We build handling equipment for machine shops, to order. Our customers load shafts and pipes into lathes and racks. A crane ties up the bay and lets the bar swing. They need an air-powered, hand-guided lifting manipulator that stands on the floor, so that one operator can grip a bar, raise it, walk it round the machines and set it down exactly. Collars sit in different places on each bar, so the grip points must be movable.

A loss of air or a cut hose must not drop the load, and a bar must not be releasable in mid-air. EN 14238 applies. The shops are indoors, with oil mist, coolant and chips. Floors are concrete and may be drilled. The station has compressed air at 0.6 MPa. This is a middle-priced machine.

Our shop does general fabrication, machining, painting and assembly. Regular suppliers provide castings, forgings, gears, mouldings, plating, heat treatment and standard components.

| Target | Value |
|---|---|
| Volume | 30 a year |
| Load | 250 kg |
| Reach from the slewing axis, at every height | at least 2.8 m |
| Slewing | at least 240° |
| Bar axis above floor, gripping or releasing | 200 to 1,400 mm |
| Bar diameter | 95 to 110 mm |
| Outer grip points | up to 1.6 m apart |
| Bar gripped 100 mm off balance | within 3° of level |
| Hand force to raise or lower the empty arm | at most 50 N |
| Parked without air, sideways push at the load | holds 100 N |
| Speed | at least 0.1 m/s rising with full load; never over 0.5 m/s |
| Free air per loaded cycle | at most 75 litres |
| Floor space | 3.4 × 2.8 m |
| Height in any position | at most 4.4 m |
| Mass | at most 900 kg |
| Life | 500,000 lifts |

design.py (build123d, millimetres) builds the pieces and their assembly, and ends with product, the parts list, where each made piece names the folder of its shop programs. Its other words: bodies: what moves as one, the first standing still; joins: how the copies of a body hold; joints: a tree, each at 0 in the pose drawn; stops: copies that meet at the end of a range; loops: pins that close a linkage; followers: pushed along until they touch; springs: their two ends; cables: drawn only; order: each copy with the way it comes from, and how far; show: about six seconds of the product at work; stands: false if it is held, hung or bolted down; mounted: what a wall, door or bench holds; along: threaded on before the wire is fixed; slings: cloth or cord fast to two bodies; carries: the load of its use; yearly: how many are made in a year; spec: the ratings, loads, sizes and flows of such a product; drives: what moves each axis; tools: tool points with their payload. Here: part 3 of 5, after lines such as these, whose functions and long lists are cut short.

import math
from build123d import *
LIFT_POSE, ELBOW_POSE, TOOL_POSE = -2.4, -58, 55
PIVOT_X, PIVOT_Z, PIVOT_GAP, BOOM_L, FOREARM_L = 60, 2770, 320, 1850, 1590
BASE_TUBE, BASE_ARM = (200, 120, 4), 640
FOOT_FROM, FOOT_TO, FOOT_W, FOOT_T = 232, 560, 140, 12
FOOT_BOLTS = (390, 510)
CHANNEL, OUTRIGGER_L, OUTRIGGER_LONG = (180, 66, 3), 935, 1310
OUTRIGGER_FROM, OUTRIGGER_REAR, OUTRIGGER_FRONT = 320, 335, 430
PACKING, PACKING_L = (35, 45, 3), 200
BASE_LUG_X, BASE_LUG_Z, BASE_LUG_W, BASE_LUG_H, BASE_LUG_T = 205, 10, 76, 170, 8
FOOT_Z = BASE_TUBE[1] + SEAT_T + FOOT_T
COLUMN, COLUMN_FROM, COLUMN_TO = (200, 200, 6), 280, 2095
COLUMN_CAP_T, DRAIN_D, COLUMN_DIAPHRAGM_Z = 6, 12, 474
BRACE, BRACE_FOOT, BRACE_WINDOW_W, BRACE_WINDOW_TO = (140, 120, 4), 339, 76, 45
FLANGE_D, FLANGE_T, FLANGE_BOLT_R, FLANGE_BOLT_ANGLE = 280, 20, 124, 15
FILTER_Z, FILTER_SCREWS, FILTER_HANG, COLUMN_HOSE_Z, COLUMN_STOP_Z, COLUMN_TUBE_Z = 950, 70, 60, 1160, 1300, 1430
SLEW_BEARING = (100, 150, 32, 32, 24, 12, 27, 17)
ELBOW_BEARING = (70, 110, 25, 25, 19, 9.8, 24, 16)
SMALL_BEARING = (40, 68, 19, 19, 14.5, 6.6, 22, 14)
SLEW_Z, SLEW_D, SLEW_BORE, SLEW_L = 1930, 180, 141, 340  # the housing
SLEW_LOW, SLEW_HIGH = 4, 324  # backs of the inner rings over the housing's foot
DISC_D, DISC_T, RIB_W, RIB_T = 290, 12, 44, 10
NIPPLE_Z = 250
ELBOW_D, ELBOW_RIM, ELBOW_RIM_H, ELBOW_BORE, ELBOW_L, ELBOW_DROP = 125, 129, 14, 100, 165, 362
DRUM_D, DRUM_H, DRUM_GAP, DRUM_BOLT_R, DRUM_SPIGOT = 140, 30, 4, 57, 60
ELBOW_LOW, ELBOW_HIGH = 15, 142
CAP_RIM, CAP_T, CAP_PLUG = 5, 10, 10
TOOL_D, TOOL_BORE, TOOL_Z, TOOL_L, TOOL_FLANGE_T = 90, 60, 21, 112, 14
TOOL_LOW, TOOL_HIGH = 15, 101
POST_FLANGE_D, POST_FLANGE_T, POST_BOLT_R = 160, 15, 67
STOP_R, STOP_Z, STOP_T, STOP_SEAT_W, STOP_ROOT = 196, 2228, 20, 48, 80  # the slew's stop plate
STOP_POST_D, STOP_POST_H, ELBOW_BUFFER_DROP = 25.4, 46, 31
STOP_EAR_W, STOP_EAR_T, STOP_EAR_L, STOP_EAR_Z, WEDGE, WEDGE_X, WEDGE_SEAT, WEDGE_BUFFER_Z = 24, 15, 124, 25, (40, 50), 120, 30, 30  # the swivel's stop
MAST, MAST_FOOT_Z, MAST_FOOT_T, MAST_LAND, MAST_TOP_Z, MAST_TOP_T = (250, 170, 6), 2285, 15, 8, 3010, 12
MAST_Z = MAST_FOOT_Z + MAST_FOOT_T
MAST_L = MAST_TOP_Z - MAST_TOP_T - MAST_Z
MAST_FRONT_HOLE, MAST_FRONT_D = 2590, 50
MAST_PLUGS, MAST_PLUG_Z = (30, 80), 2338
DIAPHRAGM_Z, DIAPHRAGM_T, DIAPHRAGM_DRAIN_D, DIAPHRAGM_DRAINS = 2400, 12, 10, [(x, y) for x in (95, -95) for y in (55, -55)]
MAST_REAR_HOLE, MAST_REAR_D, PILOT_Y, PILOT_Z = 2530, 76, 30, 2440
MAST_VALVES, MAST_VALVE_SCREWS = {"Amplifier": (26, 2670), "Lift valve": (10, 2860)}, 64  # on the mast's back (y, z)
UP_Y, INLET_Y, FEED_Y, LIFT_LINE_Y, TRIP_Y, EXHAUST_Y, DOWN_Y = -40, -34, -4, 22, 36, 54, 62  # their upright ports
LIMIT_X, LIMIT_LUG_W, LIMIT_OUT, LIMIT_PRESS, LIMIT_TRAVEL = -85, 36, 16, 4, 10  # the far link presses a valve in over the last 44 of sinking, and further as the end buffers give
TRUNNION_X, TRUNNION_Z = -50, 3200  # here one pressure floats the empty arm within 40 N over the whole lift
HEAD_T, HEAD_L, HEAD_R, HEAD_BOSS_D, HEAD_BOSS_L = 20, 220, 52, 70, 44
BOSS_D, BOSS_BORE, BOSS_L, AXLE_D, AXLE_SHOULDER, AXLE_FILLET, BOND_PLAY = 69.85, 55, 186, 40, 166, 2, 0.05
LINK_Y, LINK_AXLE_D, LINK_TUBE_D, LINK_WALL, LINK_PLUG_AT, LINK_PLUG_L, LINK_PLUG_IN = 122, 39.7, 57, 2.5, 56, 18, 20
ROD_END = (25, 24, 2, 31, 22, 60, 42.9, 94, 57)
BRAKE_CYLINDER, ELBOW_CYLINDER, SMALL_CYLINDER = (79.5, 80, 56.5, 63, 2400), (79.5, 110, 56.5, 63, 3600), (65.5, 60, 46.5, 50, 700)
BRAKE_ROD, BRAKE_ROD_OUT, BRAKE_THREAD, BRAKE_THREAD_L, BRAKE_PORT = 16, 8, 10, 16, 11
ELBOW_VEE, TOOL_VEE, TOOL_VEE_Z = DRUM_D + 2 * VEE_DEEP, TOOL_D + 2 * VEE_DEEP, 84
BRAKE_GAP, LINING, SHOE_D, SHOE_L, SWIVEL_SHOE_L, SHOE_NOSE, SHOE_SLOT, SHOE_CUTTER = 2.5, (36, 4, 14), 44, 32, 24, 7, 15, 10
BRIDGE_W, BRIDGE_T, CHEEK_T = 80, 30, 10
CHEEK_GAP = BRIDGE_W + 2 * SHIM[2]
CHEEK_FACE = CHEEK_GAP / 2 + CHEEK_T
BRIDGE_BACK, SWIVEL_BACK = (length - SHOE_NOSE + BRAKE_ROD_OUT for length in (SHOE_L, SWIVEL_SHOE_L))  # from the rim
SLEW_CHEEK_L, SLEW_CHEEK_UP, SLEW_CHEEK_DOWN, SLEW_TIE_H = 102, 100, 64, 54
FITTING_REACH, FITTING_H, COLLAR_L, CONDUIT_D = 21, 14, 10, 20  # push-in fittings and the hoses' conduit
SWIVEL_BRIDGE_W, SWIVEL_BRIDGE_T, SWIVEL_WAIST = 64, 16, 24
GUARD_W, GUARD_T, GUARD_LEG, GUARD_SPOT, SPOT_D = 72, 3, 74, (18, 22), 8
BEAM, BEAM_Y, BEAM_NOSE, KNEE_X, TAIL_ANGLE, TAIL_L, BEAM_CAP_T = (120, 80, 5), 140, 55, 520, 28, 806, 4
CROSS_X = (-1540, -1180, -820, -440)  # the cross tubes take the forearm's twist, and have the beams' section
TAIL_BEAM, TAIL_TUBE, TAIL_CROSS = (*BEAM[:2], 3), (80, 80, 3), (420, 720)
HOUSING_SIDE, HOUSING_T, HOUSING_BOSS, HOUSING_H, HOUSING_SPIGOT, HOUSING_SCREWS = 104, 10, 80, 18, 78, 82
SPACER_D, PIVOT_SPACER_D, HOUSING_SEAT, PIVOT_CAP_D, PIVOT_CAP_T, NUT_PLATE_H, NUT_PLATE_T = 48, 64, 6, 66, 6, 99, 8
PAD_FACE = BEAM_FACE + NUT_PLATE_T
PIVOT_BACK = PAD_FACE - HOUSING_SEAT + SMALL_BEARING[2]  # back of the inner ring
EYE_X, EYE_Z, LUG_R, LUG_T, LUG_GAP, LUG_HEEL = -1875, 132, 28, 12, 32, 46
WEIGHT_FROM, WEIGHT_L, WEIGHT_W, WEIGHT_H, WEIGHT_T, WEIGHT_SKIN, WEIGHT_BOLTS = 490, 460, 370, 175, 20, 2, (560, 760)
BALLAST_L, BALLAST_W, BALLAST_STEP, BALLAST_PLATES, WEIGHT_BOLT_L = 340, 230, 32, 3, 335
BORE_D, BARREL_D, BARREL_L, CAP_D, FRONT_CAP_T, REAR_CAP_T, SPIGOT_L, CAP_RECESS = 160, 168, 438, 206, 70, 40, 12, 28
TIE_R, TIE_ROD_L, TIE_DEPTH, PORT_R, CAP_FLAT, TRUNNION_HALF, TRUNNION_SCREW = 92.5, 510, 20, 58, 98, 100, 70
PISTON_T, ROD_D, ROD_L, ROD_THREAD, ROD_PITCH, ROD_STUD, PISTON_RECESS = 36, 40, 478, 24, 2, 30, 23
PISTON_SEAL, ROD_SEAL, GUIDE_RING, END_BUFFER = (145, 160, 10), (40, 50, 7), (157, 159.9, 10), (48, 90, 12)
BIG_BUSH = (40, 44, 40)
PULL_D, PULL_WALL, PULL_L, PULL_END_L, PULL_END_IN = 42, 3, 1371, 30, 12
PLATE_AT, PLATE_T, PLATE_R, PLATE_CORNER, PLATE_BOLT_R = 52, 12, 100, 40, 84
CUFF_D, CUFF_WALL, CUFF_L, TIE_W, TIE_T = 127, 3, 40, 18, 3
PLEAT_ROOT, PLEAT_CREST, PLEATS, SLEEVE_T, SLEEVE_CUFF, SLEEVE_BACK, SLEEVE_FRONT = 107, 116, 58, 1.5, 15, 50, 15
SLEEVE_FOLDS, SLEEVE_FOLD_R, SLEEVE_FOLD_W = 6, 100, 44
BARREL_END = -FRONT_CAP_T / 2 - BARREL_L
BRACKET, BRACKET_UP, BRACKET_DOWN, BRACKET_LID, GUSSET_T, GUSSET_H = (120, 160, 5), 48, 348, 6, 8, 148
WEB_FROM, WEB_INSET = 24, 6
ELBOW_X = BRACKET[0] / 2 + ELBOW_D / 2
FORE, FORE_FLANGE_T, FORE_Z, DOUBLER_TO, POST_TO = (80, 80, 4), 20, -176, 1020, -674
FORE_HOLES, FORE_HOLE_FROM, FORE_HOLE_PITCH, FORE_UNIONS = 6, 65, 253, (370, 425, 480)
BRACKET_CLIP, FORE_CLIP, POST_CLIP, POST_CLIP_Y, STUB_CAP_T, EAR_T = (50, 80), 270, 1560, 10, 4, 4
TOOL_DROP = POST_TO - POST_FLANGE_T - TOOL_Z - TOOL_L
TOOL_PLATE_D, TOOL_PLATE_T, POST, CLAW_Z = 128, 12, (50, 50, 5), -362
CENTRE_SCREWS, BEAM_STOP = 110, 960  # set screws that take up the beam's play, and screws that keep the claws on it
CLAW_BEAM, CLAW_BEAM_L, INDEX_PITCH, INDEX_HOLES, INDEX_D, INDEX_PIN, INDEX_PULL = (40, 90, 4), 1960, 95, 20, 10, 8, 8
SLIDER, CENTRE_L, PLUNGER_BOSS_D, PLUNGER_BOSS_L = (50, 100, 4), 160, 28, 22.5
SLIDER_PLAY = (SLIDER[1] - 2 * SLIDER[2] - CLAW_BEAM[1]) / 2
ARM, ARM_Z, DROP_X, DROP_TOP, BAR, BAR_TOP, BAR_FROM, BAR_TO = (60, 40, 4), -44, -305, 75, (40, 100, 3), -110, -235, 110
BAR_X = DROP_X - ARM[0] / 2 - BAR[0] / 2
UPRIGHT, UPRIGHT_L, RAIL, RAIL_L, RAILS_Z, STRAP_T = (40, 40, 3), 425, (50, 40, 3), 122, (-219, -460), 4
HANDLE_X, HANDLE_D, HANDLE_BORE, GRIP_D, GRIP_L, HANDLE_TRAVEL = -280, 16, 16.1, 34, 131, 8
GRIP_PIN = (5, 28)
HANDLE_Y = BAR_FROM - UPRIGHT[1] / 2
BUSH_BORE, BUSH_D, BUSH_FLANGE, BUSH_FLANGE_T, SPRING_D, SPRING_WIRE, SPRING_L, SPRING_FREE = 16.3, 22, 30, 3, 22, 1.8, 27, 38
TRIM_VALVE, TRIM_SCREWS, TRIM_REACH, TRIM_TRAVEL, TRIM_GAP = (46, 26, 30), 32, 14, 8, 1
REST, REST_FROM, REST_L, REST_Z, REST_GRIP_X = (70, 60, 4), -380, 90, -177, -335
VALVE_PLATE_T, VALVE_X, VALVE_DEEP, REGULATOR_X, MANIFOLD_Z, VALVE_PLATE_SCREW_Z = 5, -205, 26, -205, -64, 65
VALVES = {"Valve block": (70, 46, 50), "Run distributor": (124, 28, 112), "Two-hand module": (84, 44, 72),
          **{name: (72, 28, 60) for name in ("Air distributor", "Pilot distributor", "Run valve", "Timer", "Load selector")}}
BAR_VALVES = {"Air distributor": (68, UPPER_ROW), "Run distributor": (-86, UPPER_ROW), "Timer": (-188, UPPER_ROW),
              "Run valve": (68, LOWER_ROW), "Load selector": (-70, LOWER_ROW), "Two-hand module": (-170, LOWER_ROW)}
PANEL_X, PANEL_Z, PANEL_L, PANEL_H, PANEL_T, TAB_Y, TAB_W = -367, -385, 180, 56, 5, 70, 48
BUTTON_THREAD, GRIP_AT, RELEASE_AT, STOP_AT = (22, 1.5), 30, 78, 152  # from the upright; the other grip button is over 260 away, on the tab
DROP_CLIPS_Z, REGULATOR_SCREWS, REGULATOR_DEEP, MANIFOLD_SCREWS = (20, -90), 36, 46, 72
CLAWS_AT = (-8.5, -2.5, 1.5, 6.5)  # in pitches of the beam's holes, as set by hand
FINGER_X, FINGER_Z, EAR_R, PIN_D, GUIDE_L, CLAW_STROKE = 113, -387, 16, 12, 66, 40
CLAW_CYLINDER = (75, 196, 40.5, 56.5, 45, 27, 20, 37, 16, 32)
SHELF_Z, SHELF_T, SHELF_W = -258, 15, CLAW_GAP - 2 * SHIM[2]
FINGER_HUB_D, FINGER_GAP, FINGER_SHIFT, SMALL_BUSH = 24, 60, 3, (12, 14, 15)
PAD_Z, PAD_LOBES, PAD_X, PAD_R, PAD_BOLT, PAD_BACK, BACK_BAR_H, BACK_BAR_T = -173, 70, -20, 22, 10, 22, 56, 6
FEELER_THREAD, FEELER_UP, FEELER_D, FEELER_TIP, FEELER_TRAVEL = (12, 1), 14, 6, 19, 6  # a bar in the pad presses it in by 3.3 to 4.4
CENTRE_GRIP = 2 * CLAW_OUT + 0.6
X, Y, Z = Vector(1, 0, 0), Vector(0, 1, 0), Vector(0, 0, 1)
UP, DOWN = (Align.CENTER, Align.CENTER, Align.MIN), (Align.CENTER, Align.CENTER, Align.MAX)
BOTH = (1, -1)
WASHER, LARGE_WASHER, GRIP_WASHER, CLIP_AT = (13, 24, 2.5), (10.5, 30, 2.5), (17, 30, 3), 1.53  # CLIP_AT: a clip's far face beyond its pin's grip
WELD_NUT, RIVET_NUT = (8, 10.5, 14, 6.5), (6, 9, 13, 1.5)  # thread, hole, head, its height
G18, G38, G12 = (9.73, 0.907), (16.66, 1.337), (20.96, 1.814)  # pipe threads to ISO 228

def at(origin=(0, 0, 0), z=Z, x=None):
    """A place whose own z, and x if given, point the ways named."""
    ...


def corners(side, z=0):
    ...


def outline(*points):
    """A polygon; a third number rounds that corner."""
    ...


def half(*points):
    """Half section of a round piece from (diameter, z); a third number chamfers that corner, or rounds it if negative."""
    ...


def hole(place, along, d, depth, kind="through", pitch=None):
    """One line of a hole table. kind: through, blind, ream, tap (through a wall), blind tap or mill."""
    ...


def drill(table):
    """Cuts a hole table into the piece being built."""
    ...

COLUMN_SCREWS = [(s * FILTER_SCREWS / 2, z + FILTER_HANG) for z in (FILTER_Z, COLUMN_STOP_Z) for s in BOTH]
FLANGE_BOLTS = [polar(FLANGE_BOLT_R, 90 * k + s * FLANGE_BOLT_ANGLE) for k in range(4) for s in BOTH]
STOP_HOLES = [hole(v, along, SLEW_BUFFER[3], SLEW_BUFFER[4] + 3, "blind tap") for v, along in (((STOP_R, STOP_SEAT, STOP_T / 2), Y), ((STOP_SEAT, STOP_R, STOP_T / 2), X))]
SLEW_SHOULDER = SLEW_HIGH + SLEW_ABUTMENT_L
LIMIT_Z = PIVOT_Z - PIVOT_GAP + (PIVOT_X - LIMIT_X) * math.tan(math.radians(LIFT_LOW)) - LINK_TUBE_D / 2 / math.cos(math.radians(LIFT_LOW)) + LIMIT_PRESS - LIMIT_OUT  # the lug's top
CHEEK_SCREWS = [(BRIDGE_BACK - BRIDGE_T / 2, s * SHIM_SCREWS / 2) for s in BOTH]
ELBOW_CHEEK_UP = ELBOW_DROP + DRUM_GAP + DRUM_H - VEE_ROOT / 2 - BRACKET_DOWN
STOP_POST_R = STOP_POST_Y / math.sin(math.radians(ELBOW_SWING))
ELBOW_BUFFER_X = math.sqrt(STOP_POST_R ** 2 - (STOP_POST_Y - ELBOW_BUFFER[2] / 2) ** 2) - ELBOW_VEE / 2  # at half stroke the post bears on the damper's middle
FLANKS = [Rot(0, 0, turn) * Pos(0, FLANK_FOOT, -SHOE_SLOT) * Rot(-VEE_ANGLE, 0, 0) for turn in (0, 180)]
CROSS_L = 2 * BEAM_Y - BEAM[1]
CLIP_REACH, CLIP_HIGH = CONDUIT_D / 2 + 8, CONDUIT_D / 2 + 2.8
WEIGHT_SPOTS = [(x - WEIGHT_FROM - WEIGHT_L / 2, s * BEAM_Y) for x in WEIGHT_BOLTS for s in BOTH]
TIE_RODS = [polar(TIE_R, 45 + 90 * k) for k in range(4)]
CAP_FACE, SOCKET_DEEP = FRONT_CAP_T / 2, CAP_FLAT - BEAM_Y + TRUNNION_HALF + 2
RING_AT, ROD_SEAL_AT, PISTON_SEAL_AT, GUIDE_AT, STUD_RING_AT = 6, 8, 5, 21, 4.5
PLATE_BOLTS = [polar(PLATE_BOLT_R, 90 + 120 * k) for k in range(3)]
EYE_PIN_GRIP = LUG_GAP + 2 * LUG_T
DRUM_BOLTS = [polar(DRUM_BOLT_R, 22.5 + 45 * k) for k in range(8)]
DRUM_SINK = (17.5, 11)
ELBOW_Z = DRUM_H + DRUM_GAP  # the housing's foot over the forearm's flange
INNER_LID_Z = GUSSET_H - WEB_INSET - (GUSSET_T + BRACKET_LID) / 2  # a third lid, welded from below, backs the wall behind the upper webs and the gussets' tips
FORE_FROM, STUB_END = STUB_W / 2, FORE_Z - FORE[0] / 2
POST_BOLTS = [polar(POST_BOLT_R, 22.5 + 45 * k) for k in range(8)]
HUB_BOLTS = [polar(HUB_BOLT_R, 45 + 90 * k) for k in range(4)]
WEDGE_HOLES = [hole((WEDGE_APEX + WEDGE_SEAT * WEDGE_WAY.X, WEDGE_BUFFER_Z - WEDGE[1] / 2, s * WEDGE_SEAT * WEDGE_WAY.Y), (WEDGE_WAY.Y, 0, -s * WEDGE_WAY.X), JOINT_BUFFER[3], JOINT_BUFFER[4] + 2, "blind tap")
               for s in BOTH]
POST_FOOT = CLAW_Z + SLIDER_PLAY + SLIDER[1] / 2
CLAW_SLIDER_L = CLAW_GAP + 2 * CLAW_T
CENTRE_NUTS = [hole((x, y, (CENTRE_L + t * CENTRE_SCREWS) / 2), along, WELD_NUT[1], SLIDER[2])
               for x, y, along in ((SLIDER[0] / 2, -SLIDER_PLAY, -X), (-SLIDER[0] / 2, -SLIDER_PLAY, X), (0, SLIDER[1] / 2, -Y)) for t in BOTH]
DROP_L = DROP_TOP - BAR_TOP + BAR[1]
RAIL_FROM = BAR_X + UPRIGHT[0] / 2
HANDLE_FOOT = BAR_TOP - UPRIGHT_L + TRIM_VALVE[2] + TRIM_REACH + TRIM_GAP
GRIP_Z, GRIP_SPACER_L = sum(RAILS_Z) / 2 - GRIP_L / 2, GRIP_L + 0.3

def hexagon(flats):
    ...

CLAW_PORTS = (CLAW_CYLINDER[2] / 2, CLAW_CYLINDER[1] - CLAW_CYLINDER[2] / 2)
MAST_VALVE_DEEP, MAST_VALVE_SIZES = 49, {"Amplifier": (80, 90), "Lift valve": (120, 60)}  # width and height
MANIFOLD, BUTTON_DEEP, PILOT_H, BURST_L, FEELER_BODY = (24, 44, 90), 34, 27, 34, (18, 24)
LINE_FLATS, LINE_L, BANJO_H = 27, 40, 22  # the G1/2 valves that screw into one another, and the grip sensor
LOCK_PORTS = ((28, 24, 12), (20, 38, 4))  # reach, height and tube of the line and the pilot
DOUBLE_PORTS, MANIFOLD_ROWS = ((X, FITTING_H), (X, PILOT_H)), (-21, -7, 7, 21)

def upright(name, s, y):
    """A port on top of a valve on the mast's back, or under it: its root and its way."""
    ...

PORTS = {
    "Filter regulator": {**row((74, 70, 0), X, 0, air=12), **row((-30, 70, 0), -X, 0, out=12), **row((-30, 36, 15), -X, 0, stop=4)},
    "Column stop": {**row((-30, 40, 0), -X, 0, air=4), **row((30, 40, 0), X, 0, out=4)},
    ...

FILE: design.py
# G1/2 threads of the valves on the mast's back: mouth, and the way out
TAPS = {"Amplifier": [(X * MAST_VALVE_DEEP, X), upright("Amplifier", 1, TRIP_Y)], "Lift valve": [upright("Lift valve", -1, INLET_Y), upright("Lift valve", 1, EXHAUST_Y)]}


def collars(places, d):
    """Push-in sockets for tube d on the unit being built."""
    with Locations(*places):
        Cylinder(d / 2 + 1.6, COLLAR_L, align=UP)
        Cylinder(d / 2 + 0.1, COLLAR_L, align=UP, mode=Mode.SUBTRACT)


def sockets(name):
    for root, along, d in PORTS[name].values():
        collars([at(root, along)], d)


def make_compact_cylinder(size):
    """The rear face on z = 0, the port toward -y."""
    side, length, spacing = size[:3]
    with BuildPart() as p:
        with BuildSketch():
            RectangleRounded(side, side, side / 10)
        extrude(amount=length)
        drill([*[hole(v, Z, 6.6, length) for v in corners(spacing)], hole((0, -side / 2, length - BRAKE_PORT), Y, G18[0], 7.5), hole((0, 0, length / 4), Z, BRAKE_ROD + 0.2, length)])
    return p.part


def make_compact_rod(size):
    back, top = size[1] / 4, size[1] + BRAKE_ROD_OUT
    with BuildPart() as p:
        revolve(half((0, back), (BRAKE_ROD, back), (BRAKE_ROD, top, 0.5), (BRAKE_THREAD, top), (BRAKE_THREAD, top - BRAKE_THREAD_L), (0, top - BRAKE_THREAD_L)), axis=Axis.Z)
    return p.part


def make_claw_cylinder():
    """The front face on z = 0, the rod toward +z, the ports toward +y."""
    side, length, cap, spacing, collar, collar_h, rod = CLAW_CYLINDER[:7]
    with BuildPart() as p:
        with BuildSketch():
            RectangleRounded(side - 3, side - 3, 9)
            with PolarLocations(side / 2 - 1.5, 4):
                Rectangle(6, 5.2, mode=Mode.SUBTRACT)  # sensor slots
        extrude(amount=-length)
        with BuildSketch(Plane.XY, Plane.XY.offset(cap - length)):
            RectangleRounded(side, side, 7.5)
        extrude(amount=-cap)
        revolve(half((0, collar_h), (collar, collar_h, 1), (collar, -length - 4), (0, -length - 4)), axis=Axis.Z)
        revolve(half((0, collar_h), (rod + 0.2, collar_h), (rod + 0.2, -cap), (63, -cap), (63, cap - length), (0, cap - length)), axis=Axis.Z, mode=Mode.SUBTRACT)
        with Locations(*corners(spacing), *corners(spacing, -length)):
            Cylinder(4, 32, mode=Mode.SUBTRACT)
        with Locations(*[at((0, side / 2, -z), -Y) for z in CLAW_PORTS]):
            Cylinder(G38[0] / 2, 10, align=UP, mode=Mode.SUBTRACT)
    return p.part


def make_claw_rod():
    """Drawn right out, against the front cap."""
    _, length, cap, _, _, _, rod, out, thread, thread_l = CLAW_CYLINDER
    back, top = cap - length + CLAW_STROKE, out + CLAW_STROKE
    with BuildPart() as p:
        revolve(half((0, back), (62.8, back), (62.8, -cap), (rod, -cap), (rod, top), (thread, top), (thread, top + thread_l, 1), (0, top + thread_l)), axis=Axis.Z)
    return p.part


def make_fitting(thread, flats, deep, ports=((X, FITTING_H),)):
    """Seats on z = 0. ports: the way and the height of each socket for a tube of 6."""
    with BuildPart() as p:
        extrude(hexagon(flats), amount=5)
        revolve(half((0, -deep), (thread, -deep, 0.6), (thread, 0), (0, 0)), axis=Axis.Z)
        Cylinder(6, ports[-1][1] + 6.4, align=UP)
        with Locations(*[at((0, 0, z), along) for along, z in ports]):
            Cylinder(5.8, FITTING_REACH, align=UP)
            Cylinder(3.1, FITTING_REACH, align=UP, mode=Mode.SUBTRACT)
        with Locations((0, 0, FITTING_H + 2)):
            Cylinder(2.1, 40, align=DOWN, mode=Mode.SUBTRACT)
    return p.part


def make_burst_valve():
    """Screws into the cylinder's port, and takes the lock valve."""
    with BuildPart() as p:
        extrude(hexagon(22), amount=BURST_L)
        revolve(half((0, -9), (G38[0], -9, 0.8), (G38[0], 0), (0, 0)), axis=Axis.Z)
        drill([hole((0, 0, BURST_L), -Z, G38[0], 11), hole((0, 0, BURST_L), -Z, 9, 2 * BURST_L)])
    return p.part


def make_sensor(name):
    with BuildPart() as p:
        extrude(hexagon(17), amount=8)
        revolve(half((0, -7), (G18[0], -7, 0.6), (G18[0], 0), (14, 0), (14, 54, 1), (0, 54)), axis=Axis.Z)
        with Locations((0, 0, 28)):
            Box(20, 20, 32)
        sockets(name)
    return p.part


def make_grip_sensor():
    """Screws into the cylinder's port, and takes the hold valve."""
    with BuildPart() as p:
        revolve(half((0, -8), (G38[0], -8, 0.6), (G38[0], 0), (23, 0), (23, BANJO_H, 1), (0, BANJO_H)), axis=Axis.Z)
        with Locations((0, 0, BANJO_H / 2)):
            Box(14, 28, 16, align=(Align.CENTER, Align.MIN, Align.CENTER))
        sockets("Grip sensor")
        drill([hole((0, 0, BANJO_H), -Z, G38[0], 10), hole((0, 0, BANJO_H), -Z, 6, 2 * BANJO_H)])
    return p.part


def line_body():
    """A G1/2 valve's hexagon, seated on z = 0."""
    with BuildPart() as p:
        extrude(hexagon(LINE_FLATS), amount=LINE_L)
        revolve(half((0, -10), (G12[0], -10, 0.8), (G12[0], 0), (0, 0)), axis=Axis.Z)
        drill([hole((0, 0, -10), Z, 12, LINE_L)])
    return p.part


def make_line_valve(cap_d, cap_reach):
    """Takes the next valve in its far end; the cap over its setting screw looks toward +x."""
    with BuildPart() as p:
        add(line_body())
        with Locations(at((LINE_FLATS / 3, 0, LINE_L / 3), X)):
            Cylinder(cap_d / 2, cap_reach, align=UP)
        drill([hole((0, 0, LINE_L), -Z, G12[0], 12)])
    return p.part


def make_check_valve():
    with BuildPart() as p:
        add(line_body())
        with BuildSketch(Plane.XY.offset(LINE_L)):
            with Locations((6, 0)):
                SlotOverall(34, 20)
        extrude(amount=14)
        sockets("Check valve")
    return p.part


def make_trip_valve():
    with BuildPart() as p:
        add(line_body())
        sockets("Trip valve")
    return p.part


def make_exhaust_throttle():
    with BuildPart() as p:
        extrude(hexagon(24), amount=8)
        revolve(half((0, -10), (G12[0], -10, 0.8), (G12[0], 0), (21, 8), (19, 28), (6, 28), (6, 40), (0, 40)), axis=Axis.Z)
    return p.part


def make_lock_valve():
    """Screws into the burst valve; the hose and its pilot go in from +x."""
    with BuildPart() as p:
        extrude(hexagon(22), amount=8)
        revolve(half((0, -9), (G38[0], -9, 0.8), (G38[0], 0), (21, 0), (21, 44, 1.5), (0, 44)), axis=Axis.Z)
        for reach, z, d in LOCK_PORTS:
            with Locations(at((0, 0, z), X)):
                Cylinder(0.6 * d + 1.8, reach, align=UP)
                Cylinder(d / 2 + 0.1, reach, align=UP, mode=Mode.SUBTRACT)
        with Locations((0, 0, 28)):
            Cylinder(4.5, 40, align=DOWN, mode=Mode.SUBTRACT)
    return p.part


def make_silencer():
    with BuildPart() as p:
        extrude(hexagon(13), amount=4)
        revolve(half((0, -6), (G18[0], -6, 0.6), (G18[0], 0), (11, 0), (11, 4), (8, 18), (0, 18)), axis=Axis.Z)
    return p.part


def make_mast_valve(name):
    """Stands off a wall at x = 0."""
    with BuildPart() as p:
        Box(MAST_VALVE_DEEP, *MAST_VALVE_SIZES[name], align=(Align.MIN, Align.CENTER, Align.CENTER))
        fillet(p.edges().filter_by(Axis.X), 4)
        sockets(name)
        drill([*[hole((0, s * MAST_VALVE_SCREWS / 2, 0), X, 6.6, MAST_VALVE_DEEP) for s in BOTH], *[hole(mouth, -out, G12[0], 12) for mouth, out in TAPS[name]]])
    return p.part


def wall_bracket():
    """Under a unit on the column, whose wall is at y = 0."""
    with Locations((0, 0, 25)):
        Box(FILTER_SCREWS + 20, 4, 90, align=(Align.CENTER, Align.MIN, Align.CENTER))
    drill([hole((s * FILTER_SCREWS / 2, 0, FILTER_HANG), Y, 6.6, 4) for s in BOTH])


def make_filter():
    """Inlet valve, filter regulator and gauge."""
    with BuildPart() as p:
        wall_bracket()
        with Locations((0, 4, 0)):
            Box(60, 96, 60, align=(Align.CENTER, Align.MIN, Align.CENTER))
        revolve(Pos(0, 70, 0) * half((0, 100), (36, 100, 3), (36, 60), (46, 56), (46, 30), (52, -30), (52, -70), (44, -74), (44, -190, 10), (12, -190), (12, -215), (0, -215)), axis=Axis((0, 70, 0), Z))
        with Locations(at((0, 100, 0), Y)):
            Cylinder(20, 24, align=UP)
        with Locations((52, 70, 0)):
            Box(44, 44, 50)
            Cylinder(14, 50, align=UP)
        sockets("Filter regulator")
    return p.part


def make_column_stop():
    with BuildPart() as p:
        wall_bracket()
        with Locations((0, 4, 0)):
            Box(60, 60, 60, align=(Align.CENTER, Align.MIN, Align.CENTER))
        with Locations(at((0, 64, 0), Y)):
            Cylinder(14, 20, align=UP)
        with Locations(at((0, 84, 0), Y)):
            Cone(30, 22, 14, align=UP)
        sockets("Column stop")
    return p.part


def make_valve(name):
    """Lies on a wall at z = 0."""
    long, high, screws = VALVES[name]
    with BuildPart() as p:
        Box(long, high, VALVE_DEEP, align=UP)
        chamfer(p.edges().filter_by(Axis.Z), 2)
        sockets(name)
        drill([hole((s * screws / 2, 0, 0), Z, 4.5, VALVE_DEEP) for s in BOTH])
    return p.part


def make_plunger_valve(name, travel):
    """Seats on z = 0, its plunger toward -z."""
    side, high = FEELER_BODY
    with BuildPart() as p:
        Box(side, side, high, align=UP)
        Cylinder(FEELER_THREAD[0] / 2, BACK_BAR_T - 0.5, align=DOWN)
        sockets(name)
        revolve(half((0, -BACK_BAR_T), (FEELER_D + 0.2, -BACK_BAR_T), (FEELER_D + 0.2, 8), (10.2, 8), (10.2, 11 + travel), (0, 11 + travel)), axis=Axis.Z, mode=Mode.SUBTRACT)
    return p.part


def make_valve_plunger(out):
    """out: how far it stands out of the plate that the valve is screwed into."""
    tip = -BACK_BAR_T - out
    with BuildPart() as p:
        revolve(half((0, tip), (FEELER_D, tip, -2), (FEELER_D, 8), (10, 8), (10, 11), (0, 11)), axis=Axis.Z)
    return p.part


def make_manifold():
    """Stands off a wall at x = 0."""
    deep, wide, high = MANIFOLD
    with BuildPart() as p:
        Box(deep, wide, high, align=(Align.MIN, Align.CENTER, Align.CENTER))
        collars([at((deep - 8, s * wide / 2, z), s * Y) for s in BOTH for z in MANIFOLD_ROWS], 6)
        sockets("Manifold")
        drill([hole((0, 0, s * MANIFOLD_SCREWS / 2), X, 5.5, deep) for s in BOTH])
    return p.part


def make_regulator():
    """Lies on a wall at y = 0: the knob down, the gauge up."""
    with BuildPart() as p:
        Box(50, REGULATOR_DEEP, 50, align=(Align.CENTER, Align.MIN, Align.CENTER))
        revolve(Pos(0, 26, 0) * half((0, -25), (38, -25), (38, -80), (20, -92), (20, -102), (34, -102), (34, -124, 3), (0, -124)), axis=Axis((0, 26, 0), Z))
        with Locations(at((0, REGULATOR_DEEP, 0), Y)):
            Cylinder(12, 22, align=UP)
        with Locations((0, 68, 6)):
            Cylinder(20, 26, align=UP)
        with Locations((0, 34, -18)):
            Box(72, 10, 12)  # its two elbows
        sockets("Regulator")
        drill([hole((s * REGULATOR_SCREWS / 2, 0, 0), Y, 4.5, REGULATOR_DEEP) for s in BOTH])
    return p.part


def make_button(name, head, high, shroud=0):
    d = BUTTON_THREAD[0]
    with BuildPart() as p:
        revolve(half((0, -BUTTON_DEEP), (d - 2, -BUTTON_DEEP), (d - 2, -PANEL_T - 2), (d, -PANEL_T - 2), (d, 0), (30, 0), (30, 5), (d, 5), (d, high - 7), (head, high - 7), (head, high, 2), (0, high)), axis=Axis.Z)
        if shroud:
            revolve(half((head + 4, 0), (head + 10, 0), (head + 10, shroud, 1), (head + 4, shroud)), axis=Axis.Z)
        sockets(name)
    return p.part


def make_trim_valve():
    """Its foot on z = 0, its plunger toward +z."""
    long, wide, high = TRIM_VALVE
    with BuildPart() as p:
        Box(long, wide, high, align=UP)
        revolve(half((0, 6), (12.2, 6), (12.2, 10 + TRIM_TRAVEL), (8.2, 10 + TRIM_TRAVEL), (8.2, high), (0, high)), axis=Axis.Z, mode=Mode.SUBTRACT)
        sockets("Trim valve")
        drill([hole((s * TRIM_SCREWS / 2, 0, 0), Z, 4, 10) for s in BOTH])
    return p.part


def make_trim_plunger():
    """Its spring holds it out against its collar with 12 N, which gives the grip a neutral."""
    low, top = 6 + TRIM_TRAVEL, TRIM_VALVE[2] + TRIM_REACH
    with BuildPart() as p:
        revolve(half((0, low), (12, low), (12, low + 4), (8, low + 4), (8, top, 1), (0, top)), axis=Axis.Z)
    return p.part

def make_sleeve(side):
    """A pleated sleeve with lengthwise folds, as it lies over a cylinder and flattens on the beam. side: where its window looks."""
    back, front = BARREL_END + SLEEVE_BACK, PLATE_Z - SLEEVE_FRONT
    first, last = back + SLEEVE_CUFF + 12, front - SLEEVE_CUFF - 17
    pleats = [(2 * (PLEAT_CREST - 2 + 2 * math.sin(1.3 * k) if k % 2 else PLEAT_ROOT), first + (last - first) * (k + 0.3 * math.sin(0.9 * k)) / (2 * PLEATS)) for k in range(2 * PLEATS)]
    t, band = 2 * SLEEVE_T, CAP_FACE + 12  # the cap fills the folds out

    def skin(less):
        rear, fore = (d + t - less for d in (BARREL_D, CUFF_D))
        with BuildPart() as solid:
            revolve(half((0, back), (rear, back), (rear, back + SLEEVE_CUFF + less / 2), *[(d - less, z) for d, z in pleats], (2 * PLEAT_ROOT - less, last + 8 - less / 2),
                         (fore, last + 16 - less / 2), (fore, front), (0, front)), axis=Axis.Z)
            split(bisect_by=Plane(origin=(0, BEAM[0] / 2 - EYE_Z + 5 + less / 2, EYE_REACH), z_dir=(0, 8, -1)), keep=Keep.TOP)
            for z, length in ((back, less / 2 - band - back), (band - less / 2, front - band)):
                with BuildSketch(Plane.XY.offset(z)):
                    with PolarLocations(0, SLEEVE_FOLDS):
                        add(Pos(-0.6 * less, 0) * outline((SLEEVE_FOLD_R, 0), (PLEAT_CREST + 1, -SLEEVE_FOLD_W / 2), (PLEAT_CREST + 1, SLEEVE_FOLD_W / 2)))
                extrude(amount=length, mode=Mode.SUBTRACT)
        return solid.part

    with BuildPart() as p:
        add(skin(0))
        add(skin(t), mode=Mode.SUBTRACT)
        with Locations((side * PLEAT_CREST, 0, 70)):
            Box(80, 84, 230, mode=Mode.SUBTRACT)
        drill([hole(v + Z * back, Z, 11, first - back) for v in TIE_RODS])  # slits for the tie rods
    return p.part


# ================================================================ where the links stand
def turned(count, first=0):
    return [Rot(0, 0, first + 360 * k / count) for k in range(count)]


def spot(frame, x=0, y=0, z=0):
    return tuple((frame * Pos(x, y, z)).position)


def way(frame, v):
    return tuple(Vector(spot(frame, *v)) - frame.position)


def flat(y, x=0, z=0):
    """A plate that stands in the xz plane, from y toward -y."""
    return at((x, y, z), -Y, X)


def beyond(frames, *places):
    return [f * p for f in frames for p in places]


def bearing_places(frame, bearing, low, high):
    """The lower and the upper bearing of a swivel, back to back."""
    return [frame * at((0, 0, low + bearing[2]), -Z), frame * Pos(0, 0, high - bearing[2])]


HERE, ARMS, SLEW = Pos(), turned(4), Pos(0, 0, SLEW_Z)
DISC_Z, FLANGE_Z = SLEW_Z + SLEW_L - DISC_T, COLUMN_TO + FLANGE_T
BOOM = Pos(PIVOT_X, 0, PIVOT_Z) * Rot(0, LIFT_POSE, 0)
TAIL = BOOM * Pos(KNEE_X, 0, 0) * Rot(0, -TAIL_ANGLE, 0)
WEIGHT = TAIL * Pos(WEIGHT_FROM + WEIGHT_L / 2, 0, BEAM[0] / 2)
WEIGHT_TOPS, WEIGHT_FEET = ([WEIGHT * at((x, y, z), along) for x, y in WEIGHT_SPOTS] for z, along in ((WEIGHT_H, Z), (-BEAM[0], -Z)))
NOSE = Pos(spot(BOOM, -BOOM_L))  # the elbow bracket stays upright
JOINTS = [Pos(PIVOT_X, 0, PIVOT_Z), NOSE]
PIVOTS = [BOOM * at((x, s * PAD_FACE, 0), s * Y, X) for x in (0, -BOOM_L) for s in BOTH]
LINKS = [Pos(0, s * LINK_Y, -PIVOT_GAP) * BOOM for s in BOTH]
LINK_ENDS = beyond(LINKS, at((0, 0, 0), X, Z), at((-BOOM_L, 0, 0), -X, Z))
AXLE_ENDS = [j * at((0, s * (LINK_Y + ROD_END[3] / 2), -PIVOT_GAP), s * Y) for j in JOINTS for s in BOTH]

TRUNNION, EYE = Vector(TRUNNION_X, 0, TRUNNION_Z), Vector(spot(BOOM, EYE_X, 0, EYE_Z))
EYE_REACH = (EYE - TRUNNION).length
PULL = at(TRUNNION, EYE - TRUNNION, -Y)
SIDES = [PULL * Pos(-s * BEAM_Y, 0, 0) for s in BOTH]
CYLINDERS = [side * turn for side, turn in zip(SIDES, turned(2))]
PLATE_Z = EYE_REACH - PLATE_AT - PLATE_T
PISTON_Z = PLATE_Z - 2 * PULL_END_L - PULL_L - ROD_L
PISTONS = beyond(CYLINDERS, Pos(0, 0, PISTON_Z))
EYE_PINS = [BOOM * at((EYE_X, s * (BEAM_Y + EYE_PIN_GRIP / 2), EYE_Z), s * Y) for s in BOTH]

ELBOW = NOSE * Pos(-ELBOW_X, 0, -ELBOW_DROP)  # the foot of its housing
FORE_ARM = ELBOW * Pos(0, 0, -ELBOW_Z) * Rot(0, 0, ELBOW_POSE)
SWIVEL = FORE_ARM * Pos(-FOREARM_L, 0, TOOL_DROP)
TOOL_HOUSING, TOOL = SWIVEL * Pos(0, 0, TOOL_Z), SWIVEL * Rot(0, 0, TOOL_POSE)

# A brake's z runs from the drum's rim toward its axis, y is up.
BRAKES = [at((-DISC_D / 2, 0, DISC_Z + DISC_T / 2), X, Y), NOSE * at((ELBOW_VEE / 2 - ELBOW_X, 0, -BRACKET_DOWN - ELBOW_CHEEK_UP), -X, -Y)]
TOOL_BRAKE = TOOL * at((-TOOL_VEE / 2, 0, TOOL_VEE_Z), X, -Y)  # upside down, for its port's sake
BRAKE_BACKS = [brake * Pos(0, 0, -BRIDGE_BACK - size[1]) for brake, size in zip(BRAKES, (BRAKE_CYLINDER, ELBOW_CYLINDER))]
TOOL_BRAKE_BACK = TOOL_BRAKE * Pos(0, 0, -SWIVEL_BACK - SMALL_CYLINDER[1])
CHEEKS = [at((x, 0, 0), X, -Z) for x in (CHEEK_GAP / 2, -CHEEK_FACE)]
SLEW_STOP, SWIVEL_STOP = Pos(0, 0, STOP_Z - STOP_T / 2), TOOL * at((-WEDGE_X, 0, WEDGE[1] / 2), Y, -X)
MAST_VALVES_AT = {name: Pos(MAST[0] / 2, y, z) for name, (y, z) in MAST_VALVES.items()}
AMPLIFIER_EXHAUST, AMPLIFIER_OUTLET, LIFT_INLET, LIFT_EXHAUST = [MAST_VALVES_AT[name] * at(mouth, out) for name, taps in TAPS.items() for mouth, out in taps]
LIMIT_LUG = Pos(LIMIT_X, LINK_Y, LIMIT_Z - BACK_BAR_T)

HANDLE = TOOL * Pos(HANDLE_X, HANDLE_Y, 0)
TRIMS = [HANDLE * Pos(0, 0, BAR_TOP - UPRIGHT_L), HANDLE * at((0, 0, BAR_TOP), -Z, -X)]
REST_FOOT = TOOL * Pos(REST_GRIP_X, BAR_TO + REST[1] / 2, REST_Z - REST[0] / 2)
PANEL, TAB = TOOL * at((PANEL_X, BAR_FROM, PANEL_Z), X, Y), TOOL * at((PANEL_X, TAB_Y, BAR_TOP - BAR[1] - TAB_W / 2), X, Y)
VALVES_AT = {"Pilot distributor": at((MAST[0] / 2, PILOT_Y, PILOT_Z), X, Y), "Valve block": TOOL * flat(-ARM[1] / 2 - VALVE_PLATE_T, VALVE_X),
             **{name: TOOL * at((BAR_X + BAR[0] / 2, y, z), X, Y) for name, (y, z) in BAR_VALVES.items()}}
CLAWS = [TOOL * Pos(0, k * INDEX_PITCH, CLAW_Z) for k in CLAWS_AT]
FACES = beyond(CLAWS, *turned(2))
CLAW_FRONTS = beyond(CLAWS, at((0, 0, SHELF_Z), -Z, Y))
UPPER_PORTS, SENSED_CLAW = beyond(CLAW_FRONTS, at((0, CLAW_CYLINDER[0] / 2, -CLAW_PORTS[1]), Y, -Z)), 1
FINGERS = beyond(FACES, Pos(FINGER_X, 0, FINGER_Z))
FINGER_FACE = FINGER_SHIFT + FINGER_GAP / 2
BACK_BARS, FEELER_FINGERS = beyond(FINGERS, at((PAD_BACK, FINGER_SHIFT, PAD_Z), X, Y)), (2, 4)  # each inner claw has a feeler
FEELERS = [BACK_BARS[k] * at((0, FEELER_UP, BACK_BAR_T), Z, Y) for k in FEELER_FINGERS]
PLUNGERS = beyond([TOOL * Pos(0, 0, CLAW_Z), *CLAWS], at((-SLIDER[0] / 2, 0, 0), -X))
FINGER_PINS = beyond(FINGERS, flat(-CLAW_SLIDER_L / 2))
CENTRE_PINS = beyond(CLAWS, flat(-CENTRE_GRIP / 2, 0, FINGER_Z))
CLIP_NUTS = [NOSE * at((BRACKET[0] / 2, BRACKET_CLIP[0], BRACKET_CLIP[1] - BRACKET_DOWN), X, Y),
             FORE_ARM * at((-FORE_CLIP, FORE[1] / 2, FORE_Z + FORE[0]), Y, -X),
             FORE_ARM * at((-POST_CLIP, POST_CLIP_Y, FORE_Z + FORE[0] / 2), Z, -Y),
             *[TOOL * at((DROP_X, s * ARM[1] / 2, z), s * Y, Z) for s, z in zip(BOTH, DROP_CLIPS_Z)],
             *[BOOM * at((x, -CLIP_REACH, BEAM[0] / 2), Z, Y) for x in CROSS_X]]
CLIPS = beyond(CLIP_NUTS, Pos(0, 0, RIVET_NUT[3]))
CENTRE = TOOL * flat(CENTRE_L / 2, 0, CLAW_Z + SLIDER_PLAY)
BEAM_NUTS = [CENTRE * at(h["at"], -h["along"]) for h in CENTRE_NUTS]
SIDE_Y, FRONT_Y = BASE_TUBE[0] / 2 + CHANNEL[0] / 2, BASE_TUBE[0] / 2 + PACKING[0] + CHANNEL[0] / 2

AT = {
    # base and column
    "Base tube": [at((-BASE_ARM, 0, BASE_TUBE[1] / 2), X, Y)],
    "Base stub": beyond(ARMS[1::2], at((BASE_TUBE[0] / 2, 0, BASE_TUBE[1] / 2), X, Y)),
    "Anchor angle": beyond(ARMS, flat(BASE_TUBE[0] / 2, BASE_ARM)),
    "Seat plate": beyond(ARMS, Pos(0, 0, BASE_TUBE[1])),
    "Packing": [arm * at((-x, (BASE_TUBE[0] + PACKING[0]) / 2, CHANNEL[1] / 2), -X, Y) for arm, x in zip(ARMS[::2], (OUTRIGGER_FRONT, OUTRIGGER_REAR))],
    "Long outrigger": [at((-OUTRIGGER_FRONT, FRONT_Y, CHANNEL[1]), -X, Y)],
    "Outrigger": [*[at((-SIDE_Y, s * OUTRIGGER_FROM, CHANNEL[1]), s * Y, s * X) for s in BOTH], at((OUTRIGGER_REAR, -FRONT_Y, CHANNEL[1]), X, -Y)],
    "Base lug": beyond(ARMS[::2], flat(-BASE_TUBE[0] / 2, -BASE_LUG_X, BASE_LUG_Z)),
    "Column": [Pos(0, 0, COLUMN_FROM)],
    "Column cap": [Pos(0, 0, COLUMN_FROM - COLUMN_CAP_T)],
    "Column diaphragm": [Pos(0, 0, COLUMN_DIAPHRAGM_Z)],
    "Brace": beyond(ARMS, at((BRACE_FOOT, 0, FOOT_Z), Z - X, Z + X)),
    "Foot plate": beyond(ARMS, Pos(0, 0, FOOT_Z - FOOT_T)),
    "Foot bolt": beyond(ARMS, *[Pos(x, 0, FOOT_Z) for x in FOOT_BOLTS]),
    "Column flange": [Pos(0, 0, COLUMN_TO), Pos(0, 0, FLANGE_Z)],
    "Flange bolt": [at(v + Z * COLUMN_TO, -Z) for v in FLANGE_BOLTS],
    "Flange nut": [Pos(v + Z * (FLANGE_Z + FLANGE_T)) for v in FLANGE_BOLTS],
    "Filter regulator": [Pos(0, COLUMN[1] / 2, FILTER_Z)],
    "Column stop": [Pos(0, COLUMN[1] / 2, COLUMN_STOP_Z)],
    "Filter screw": [at((x, COLUMN[1] / 2 + 4, z), Y) for x, z in COLUMN_SCREWS],
    "Gland": [at((0, COLUMN[1] / 2, COLUMN_HOSE_Z), Y)],
    "Tube gland": [at((0, COLUMN[1] / 2, COLUMN_TUBE_Z), Y)],
    # slew
    "Slew housing": [SLEW],
    "Slew rib": beyond(turned(4, 45), flat(RIB_T / 2, SLEW_D / 2, FLANGE_Z + FLANGE_T)),
    "Slew disc": [Pos(0, 0, DISC_Z)],
    "Slew outer ring": bearing_places(SLEW, SLEW_BEARING, SLEW_LOW, SLEW_HIGH),
    "Slew inner ring": bearing_places(SLEW, SLEW_BEARING, SLEW_LOW, SLEW_HIGH),
    "Slew seal": [SLEW * at((0, 0, SLEW_L), -Z)],
    "Slew spindle": [SLEW],
    "Slew abutment": [SLEW * at((0, 0, SLEW_SHOULDER), -Z)],
    "Slew nut": [SLEW * at((0, 0, SLEW_LOW), -Z)],
    "Grease nipple": [SLEW * at((0, SLEW_D / 2, NIPPLE_Z), Y)],
    "Slew stop": [SLEW_STOP],
    "Stop buffer": [SLEW_STOP * at(h["at"], -h["along"]) for h in STOP_HOLES],
    # mast
    "Mast foot": [Pos(0, 0, MAST_FOOT_Z)],
    "Mast": [Pos(0, 0, MAST_Z)],
    "Mast diaphragm": [Pos(0, 0, DIAPHRAGM_Z)],
    "Mast plug": [at((x, -MAST[1] / 2, MAST_PLUG_Z), -Y) for x in MAST_PLUGS],
    "Mast top": [Pos(0, 0, MAST_Z + MAST_L)],
    "Head plate": [flat(HEAD_T / 2, TRUNNION_X, TRUNNION_Z)],
    "Head boss": [flat(HEAD_BOSS_L / 2, TRUNNION_X, TRUNNION_Z)],
    "Trunnion bush": [flat(BIG_BUSH[2] / 2, TRUNNION_X, TRUNNION_Z)],
    "Pivot boss": beyond(JOINTS, flat(BOSS_L / 2)),
    "Link axle": beyond(JOINTS, flat(0, 0, -PIVOT_GAP)),
    **{name: [frame] for name, frame in MAST_VALVES_AT.items()},
    "Amplifier screw": beyond(MAST_VALVES_AT.values(), *[at((MAST_VALVE_DEEP, s * MAST_VALVE_SCREWS / 2, 0), X) for s in BOTH]),
    "Trip valve": [AMPLIFIER_OUTLET],
    "Inlet throttle": [LIFT_INLET],
    "Check valve": [LIFT_INLET * Pos(0, 0, LINE_L)],
    "Back-pressure valve": [LIFT_EXHAUST],
    "Exhaust throttle": [AMPLIFIER_EXHAUST, LIFT_EXHAUST * Pos(0, 0, LINE_L)],
    "Limit lug": [LIMIT_LUG],
    **{name: [LIMIT_LUG * at((0, 0, 0), -Z)] for name in ("Limit valve", "Limit plunger")},
    "Front grommet": [at((-MAST[0] / 2, 0, MAST_FRONT_HOLE), -X)],
    "Rear grommet": [at((MAST[0] / 2, 0, MAST_REAR_HOLE), X)],
    # brakes
    "Slew cheek": beyond(BRAKES[:1], *CHEEKS),
    "Cheek tie": [BRAKES[0] * Pos(0, SLEW_CHEEK_UP, -SLEW_CHEEK_L)],
    "Cheek lid": [BRAKES[0] * at((0, SLEW_CHEEK_UP, CHEEK_T - SLEW_CHEEK_L), -Y, X)],
    "Elbow cheek": beyond(BRAKES[1:], *CHEEKS),
    "Brake bridge": beyond(BRAKES, Pos(0, 0, -BRIDGE_BACK)),
    "Bridge screw": beyond(BRAKES, *[at((s * CHEEK_FACE, y, -x), s * X) for s in BOTH for x, y in CHEEK_SCREWS]),
    "Shim": [*beyond(BRAKES, *[at((s * BRIDGE_W / 2, 0, BRIDGE_T / 2 - BRIDGE_BACK), s * X, Y) for s in BOTH]), *beyond(FACES, flat(-SHELF_W / 2, 0, SHELF_Z - SHELF_T / 2))],
    "Brake cylinder": BRAKE_BACKS[:1],
    "Brake rod": BRAKE_BACKS[:1],
    "Brake screw": beyond(BRAKE_BACKS[:1], *[at(v, -Z) for v in corners(BRAKE_CYLINDER[2])]),
    "Elbow cylinder": BRAKE_BACKS[1:],
    "Elbow rod": BRAKE_BACKS[1:],
    "Elbow screw": beyond(BRAKE_BACKS[1:], *[at(v, -Z) for v in corners(ELBOW_CYLINDER[2])]),
    "Brake shoe": beyond(BRAKES, Pos(0, 0, SHOE_NOSE - SHOE_L)),
    "Brake lining": beyond(beyond([*BRAKES, TOOL_BRAKE], Pos(0, 0, SHOE_NOSE)), *FLANKS),
    "Brake fitting": [back * at((0, -size[0] / 2, size[1] - BRAKE_PORT), -Y, -Z) for back, size in zip([*BRAKE_BACKS, TOOL_BRAKE_BACK], (BRAKE_CYLINDER, ELBOW_CYLINDER, SMALL_CYLINDER))],
    "Swivel cylinder": [TOOL_BRAKE_BACK],
    "Swivel rod": [TOOL_BRAKE_BACK],
    "Swivel shoe": [TOOL_BRAKE * Pos(0, 0, SHOE_NOSE - SWIVEL_SHOE_L)],
    "Guard screw": [TOOL_BRAKE_BACK * at(v, -Z) for v in corners(SMALL_CYLINDER[2], -GUARD_T)],
    "Elbow buffer": [BRAKES[1] * at((s * CHEEK_FACE, -ELBOW_BUFFER_DROP, -ELBOW_BUFFER_X), s * X) for s in BOTH],
    "Joint buffer": [SWIVEL_STOP * at(h["at"], -h["along"]) for h in WEDGE_HOLES],
    # boom
    "Boom beam": [BOOM * at((-BOOM_L - BEAM_NOSE, s * BEAM_Y, 0), X, Z) for s in BOTH],
    "Nut plate": beyond(PIVOTS, Pos(0, 0, -NUT_PLATE_T)),
    "Tail beam": [TAIL * at((0, s * BEAM_Y, 0), X, Z) for s in BOTH],
    "Cross tube": [BOOM * at((x, CROSS_L / 2, 0), -Y, Z) for x in CROSS_X],
    "Tail tube": [TAIL * flat(CROSS_L / 2, x) for x in TAIL_CROSS],
    "Beam cap": [*[BOOM * at((-BOOM_L - BEAM_NOSE, s * BEAM_Y, 0), -X, Z) for s in BOTH], *[TAIL * at((TAIL_L, s * BEAM_Y, 0), X, Z) for s in BOTH]],
    "Lug": [BOOM * flat(s * BEAM_Y + y, EYE_X, EYE_Z) for s in BOTH for y in (LUG_GAP / 2 + LUG_T, -LUG_GAP / 2)],
    "Pivot axle": beyond(JOINTS, flat(0)),
    "Pivot spacer": beyond(PIVOTS, Pos(0, 0, BOSS_L / 2 - PAD_FACE)),
    "Pivot housing": PIVOTS,
    "Housing screw": beyond(PIVOTS, *[Pos(v) for v in corners(HOUSING_SCREWS, HOUSING_T)]),
    "Pivot outer ring": beyond(PIVOTS, Pos(0, 0, -HOUSING_SEAT)),
    "Pivot inner ring": beyond(PIVOTS, Pos(0, 0, -HOUSING_SEAT)),
    "Pivot cap": beyond(PIVOTS, Pos(0, 0, PIVOT_BACK - PAD_FACE)),
    "Pivot bolt": beyond(PIVOTS, Pos(0, 0, PIVOT_BACK - PAD_FACE + PIVOT_CAP_T)),
    "Weight base": [WEIGHT],
    "Weight plate": [WEIGHT * Pos((-1) ** k * BALLAST_STEP / 2, (-1) ** k * BALLAST_STEP / 4, (k + 1) * WEIGHT_T) for k in range(BALLAST_PLATES)],
    "Cover spacer": [WEIGHT * Pos(x, y, WEIGHT_T) for x, y in WEIGHT_SPOTS],
    "Weight cover": [WEIGHT * at((0, 0, WEIGHT_H - WEIGHT_SKIN), Y, X)],
    "Weight side": beyond([WEIGHT * turn for turn in turned(2)], flat(WEIGHT_W / 2)),
    "Weight spacer": [TAIL * Pos(x, s * BEAM_Y, -BEAM[0] / 2) for x in WEIGHT_BOLTS for s in BOTH],
    "Weight washer": [*WEIGHT_TOPS, *WEIGHT_FEET],
    "Weight bolt": beyond(WEIGHT_TOPS, Pos(0, 0, (WEIGHT_BOLT_L - WEIGHT_H - BEAM[0]) / 2)),
    "Weight nut": beyond([*WEIGHT_TOPS, *WEIGHT_FEET], Pos(0, 0, WASHER[2])),
    # lower links
    "Link tube": beyond(LINK_ENDS[::2], at((0, 0, -LINK_PLUG_AT - LINK_PLUG_L), -Z)),
    "Link plug": beyond(LINK_ENDS, at((0, 0, -LINK_PLUG_AT), -Z)),
    "Link nut": beyond(LINK_ENDS, Pos(0, 0, -LINK_PLUG_AT)),
    "Link eye": LINK_ENDS,
    "Link ball": LINK_ENDS,
    "Link washer": AXLE_ENDS,
    "Link screw": beyond(AXLE_ENDS, Pos(0, 0, LARGE_WASHER[2])),
    # lift cylinders
    "Trunnion": [PULL * at((0, 0, 0), X, Z)],
    "Trunnion spacer": beyond(CYLINDERS, at((CAP_FLAT, 0, 0), X)),
    "Trunnion screw": beyond(CYLINDERS, Pos(TRUNNION_SCREW, 0, CAP_FACE)),
    "Front cap": CYLINDERS,
    "Cap ring": beyond(CYLINDERS, Pos(0, 0, -CAP_FACE - RING_AT)),
    "Rod bush": beyond(CYLINDERS, Pos(0, 0, -CAP_FACE - SPIGOT_L)),
    "Rod seal": beyond(CYLINDERS, at((0, 0, ROD_SEAL_AT + ROD_SEAL[2] + 1), -Z)),
    "Rod wiper": beyond(CYLINDERS, Pos(0, 0, CAP_FACE - ROD_SEAL[2])),
    "End buffer": beyond(CYLINDERS, at((0, 0, -CAP_FACE - SPIGOT_L), -Z), Pos(0, 0, BARREL_END + SPIGOT_L)),
    "Barrel": beyond(CYLINDERS, Pos(0, 0, BARREL_END)),
    "Rear cap": beyond(CYLINDERS, Pos(0, 0, BARREL_END)),
    "Tie rod": beyond(CYLINDERS, *[Pos(v + Z * (TIE_DEPTH - CAP_FACE)) for v in TIE_RODS]),
    "Tie nut": beyond(CYLINDERS, *[at(v + Z * (BARREL_END - REAR_CAP_T), -Z) for v in TIE_RODS]),
    "Silencer": beyond(CYLINDERS, at((0, 0, BARREL_END - REAR_CAP_T + CAP_RECESS), -Z)),
    "Burst valve": beyond(CYLINDERS, Pos(0, PORT_R, CAP_FACE)),
    "Lock valve": beyond(CYLINDERS, Pos(0, PORT_R, CAP_FACE + BURST_L) * Rot(0, 0, -30)),
    "Load sensor": [CYLINDERS[0] * Pos(0, -PORT_R, CAP_FACE) * Rot(0, 0, 30)],
    "Overload sensor": [CYLINDERS[1] * Pos(0, -PORT_R, CAP_FACE) * Rot(0, 0, 30)],
    "Piston": PISTONS,
    "Piston seal": beyond(PISTONS, Pos(0, 0, -PISTON_SEAL_AT - PISTON_SEAL[2] - 0.4)),
    "Guide ring": beyond(PISTONS, Pos(0, 0, -GUIDE_AT - GUIDE_RING[2] - 0.1)),
    "Piston rod": PISTONS,
    "Stud ring": beyond(PISTONS, Pos(0, 0, -STUD_RING_AT)),
    "Piston nut": beyond(PISTONS, at((0, 0, PISTON_RECESS - PISTON_T), -Z)),
    "Pull end": beyond(SIDES, Pos(0, 0, PISTON_Z + ROD_L), at((0, 0, PLATE_Z), -Z)),
    "Pull tube": beyond(SIDES, Pos(0, 0, PISTON_Z + ROD_L + PULL_END_L)),
    "End plate": beyond(SIDES, Pos(0, 0, PLATE_Z)),
    "Cuff ring": beyond(SIDES, at((0, 0, PLATE_Z), -Z)),
    "Lift nut": beyond(SIDES, Pos(0, 0, PLATE_Z + PLATE_T)),
    "Lift eye": beyond(SIDES, Pos(0, 0, EYE_REACH) * Rot(0, 0, 90)),
    "Lift ball": beyond(SIDES, Pos(0, 0, EYE_REACH) * Rot(0, 0, 90)),
    "Eye pin": EYE_PINS,
    "Eye circlip": beyond(EYE_PINS, Pos(0, 0, -EYE_PIN_GRIP - CLIP_AT)),
    "Upper tie": [PULL * Pos(0, PLATE_BOLTS[0].Y, PLATE_Z - TIE_T)],
    "Lower tie": [PULL * Pos(0, PLATE_BOLTS[1].Y, PLATE_Z - TIE_T)],
    "Tie bolt": [side * at(PLATE_BOLTS[k] + Z * (PLATE_Z - TIE_T), -Z) for side, inner in zip(SIDES, (2, 1)) for k in (0, inner)],
    "Plate bolt": [side * Pos(PLATE_BOLTS[outer] + Z * (PLATE_Z + PLATE_T)) for side, outer in zip(SIDES, (1, 2))],
    "Far sleeve": SIDES[:1],
    "Near sleeve": SIDES[1:],
    # elbow
    "Elbow bracket": [NOSE * Pos(0, 0, -BRACKET_DOWN)],
    "Bracket lid": [NOSE * Pos(0, 0, BRACKET_UP - BRACKET_LID), NOSE * at((0, 0, BRACKET_LID - BRACKET_DOWN), -Z), NOSE * Pos(0, 0, INNER_LID_Z - BRACKET_DOWN)],
    "Elbow gusset": [NOSE * flat(y, -ELBOW_X - 2, -BRACKET_DOWN) for y in (ELBOW_D / 2 + GUSSET_T, -ELBOW_D / 2)],
    "Elbow web": [NOSE * Pos(-ELBOW_X, 0, z - BRACKET_DOWN) * Rot(0, 0, turn) for z in (WEB_INSET, GUSSET_H - WEB_INSET - GUSSET_T) for turn in (0, -90)],
    "Elbow housing": [ELBOW],
    "Elbow outer ring": bearing_places(ELBOW, ELBOW_BEARING, ELBOW_LOW, ELBOW_HIGH),
    "Elbow inner ring": bearing_places(ELBOW, ELBOW_BEARING, ELBOW_LOW, ELBOW_HIGH),
    "Elbow seal": [ELBOW],
    "Elbow spindle": [FORE_ARM],
    "Elbow abutment": [FORE_ARM * Pos(0, 0, DRUM_H)],
    "Elbow nut": [ELBOW * Pos(0, 0, ELBOW_HIGH)],
    "Elbow cap": [ELBOW * Pos(0, 0, ELBOW_L)],
    "Cap plug": [ELBOW * Pos(0, 0, ELBOW_L + CAP_RIM)],
    "Drum screw": [FORE_ARM * Pos(v + Z * (DRUM_H - DRUM_SINK[1])) for v in DRUM_BOLTS],
    # forearm
    "Forearm stub": [FORE_ARM],
    "Stub cap": [FORE_ARM * at((0, 0, STUB_END), -Z)],
    "Forearm": [FORE_ARM * at((-FORE_FROM, 0, FORE_Z), -X, Z)],
    "Doubler": [FORE_ARM * at((-FORE_FROM, 0, FORE_Z + FORE[0]), -X, Z)],
    "Stop post": [FORE_ARM * Pos(-STOP_POST_R, 0, FORE_Z + FORE[0] / 2)],
    "Drop post": [FORE_ARM * Pos(-FOREARM_L, 0, POST_TO)],
    "Post flange": [FORE_ARM * Pos(-FOREARM_L, 0, POST_TO - POST_FLANGE_T)],
    "Hose ear": [FORE_ARM * flat(-FORE[1] / 2, -FOREARM_L, FORE_Z + FORE[0] / 4)],
    "Union": [FORE_ARM * Pos(-x, 0, FORE_Z + 1.5 * FORE[0]) for x in FORE_UNIONS],
    "Rivet nut": CLIP_NUTS,
    "Hose clip": CLIPS,
    "Clip screw": beyond(CLIPS, Pos(0, 0, 2)),
    # tool swivel
    "Tool housing": [TOOL_HOUSING],
    "Post screw": [SWIVEL * Pos(v + Z * (POST_TO - TOOL_DROP)) for v in POST_BOLTS],
    "Stop ear": [SWIVEL * Pos(0, 0, STOP_EAR_Z)],
    "Tool outer ring": bearing_places(TOOL_HOUSING, SMALL_BEARING, TOOL_LOW, TOOL_HIGH),
    "Tool inner ring": bearing_places(TOOL_HOUSING, SMALL_BEARING, TOOL_LOW, TOOL_HIGH),
    "Tool seal": [TOOL_HOUSING],
    "Tool spindle": [TOOL],
    "Tool nut": [TOOL_HOUSING * Pos(0, 0, TOOL_HIGH)],
    "Hub screw": [TOOL * at(v - Z * TOOL_PLATE_T, -Z) for v in HUB_BOLTS],
    # tool frame and handles
    "Tool plate": [TOOL * Pos(0, 0, -TOOL_PLATE_T)],
    "Swivel bridge": [TOOL * at((-TOOL_VEE / 2 - SWIVEL_BACK, 0, TOOL_VEE_Z), X, Y)],
    "Swivel stop": [SWIVEL_STOP],
    "Brake guard": [TOOL_BRAKE_BACK * at((0, SWIVEL_BRIDGE_W / 2, 0), -Y, X)],
    "Tool post": [TOOL * Pos(0, 0, POST_FOOT)],
    "Centre slider": [CENTRE],
    "Weld nut": BEAM_NUTS,
    "Claw beam": [TOOL * flat(CLAW_BEAM_L / 2, 0, CLAW_Z)],
    "Beam screw": [nut * Pos(0, 0, 12 - SLIDER[2] - SLIDER_PLAY * gaps) for nut, gaps in zip(BEAM_NUTS, (1, 1, 1, 1, 2, 2))],
    "End screw": [TOOL * Pos(0, s * BEAM_STOP, CLAW_Z + CLAW_BEAM[1] / 2) for s in BOTH[::-1]],
    "Plunger boss": PLUNGERS,
    "Plunger body": beyond(PLUNGERS, Pos(0, 0, PLUNGER_BOSS_L)),
    "Plunger knob": beyond(PLUNGERS, Pos(0, 0, PLUNGER_BOSS_L)),
    "Handle arm": [TOOL * at((-POST[0] / 2, 0, ARM_Z), -X, Z)],
    "Handle drop": [TOOL * Pos(DROP_X, 0, DROP_TOP - DROP_L)],

    "Handle bar": [TOOL * flat(BAR_TO, BAR_X, BAR_TOP - BAR[1] / 2)],
    "Handle upright": [TOOL * Pos(BAR_X, HANDLE_Y, BAR_TOP - UPRIGHT_L)],
    "Handle rail": [TOOL * at((RAIL_FROM, HANDLE_Y, z), X, Z) for z in RAILS_Z],
    "Hand guard": [TOOL * at((RAIL_FROM + RAIL_L, HANDLE_Y, BAR_TOP - UPRIGHT_L / 2), -Y, Z)],
    "Handle bush": [HANDLE * at((0, 0, z - s * RAIL[0] / 2), -s * Z) for s, z in zip(BOTH, RAILS_Z)],
    "Handle spring": [HANDLE * Pos(0, 0, GRIP_Z + GRIP_L), HANDLE * Pos(0, 0, GRIP_Z - SPRING_L)],
    "Handle shaft": [HANDLE * Pos(0, 0, HANDLE_FOOT)],
    "Grip": [HANDLE * Pos(0, 0, GRIP_Z)],
    "Grip pin": [HANDLE * flat(-GRIP_PIN[1] / 2, 0, GRIP_Z + GRIP_L / 2)],
    "Trim valve": TRIMS,
    "Trim plunger": TRIMS,
    "Trim screw": beyond(TRIMS, *[at((s * TRIM_SCREWS / 2, 0, -STRAP_T), -Z) for s in BOTH]),
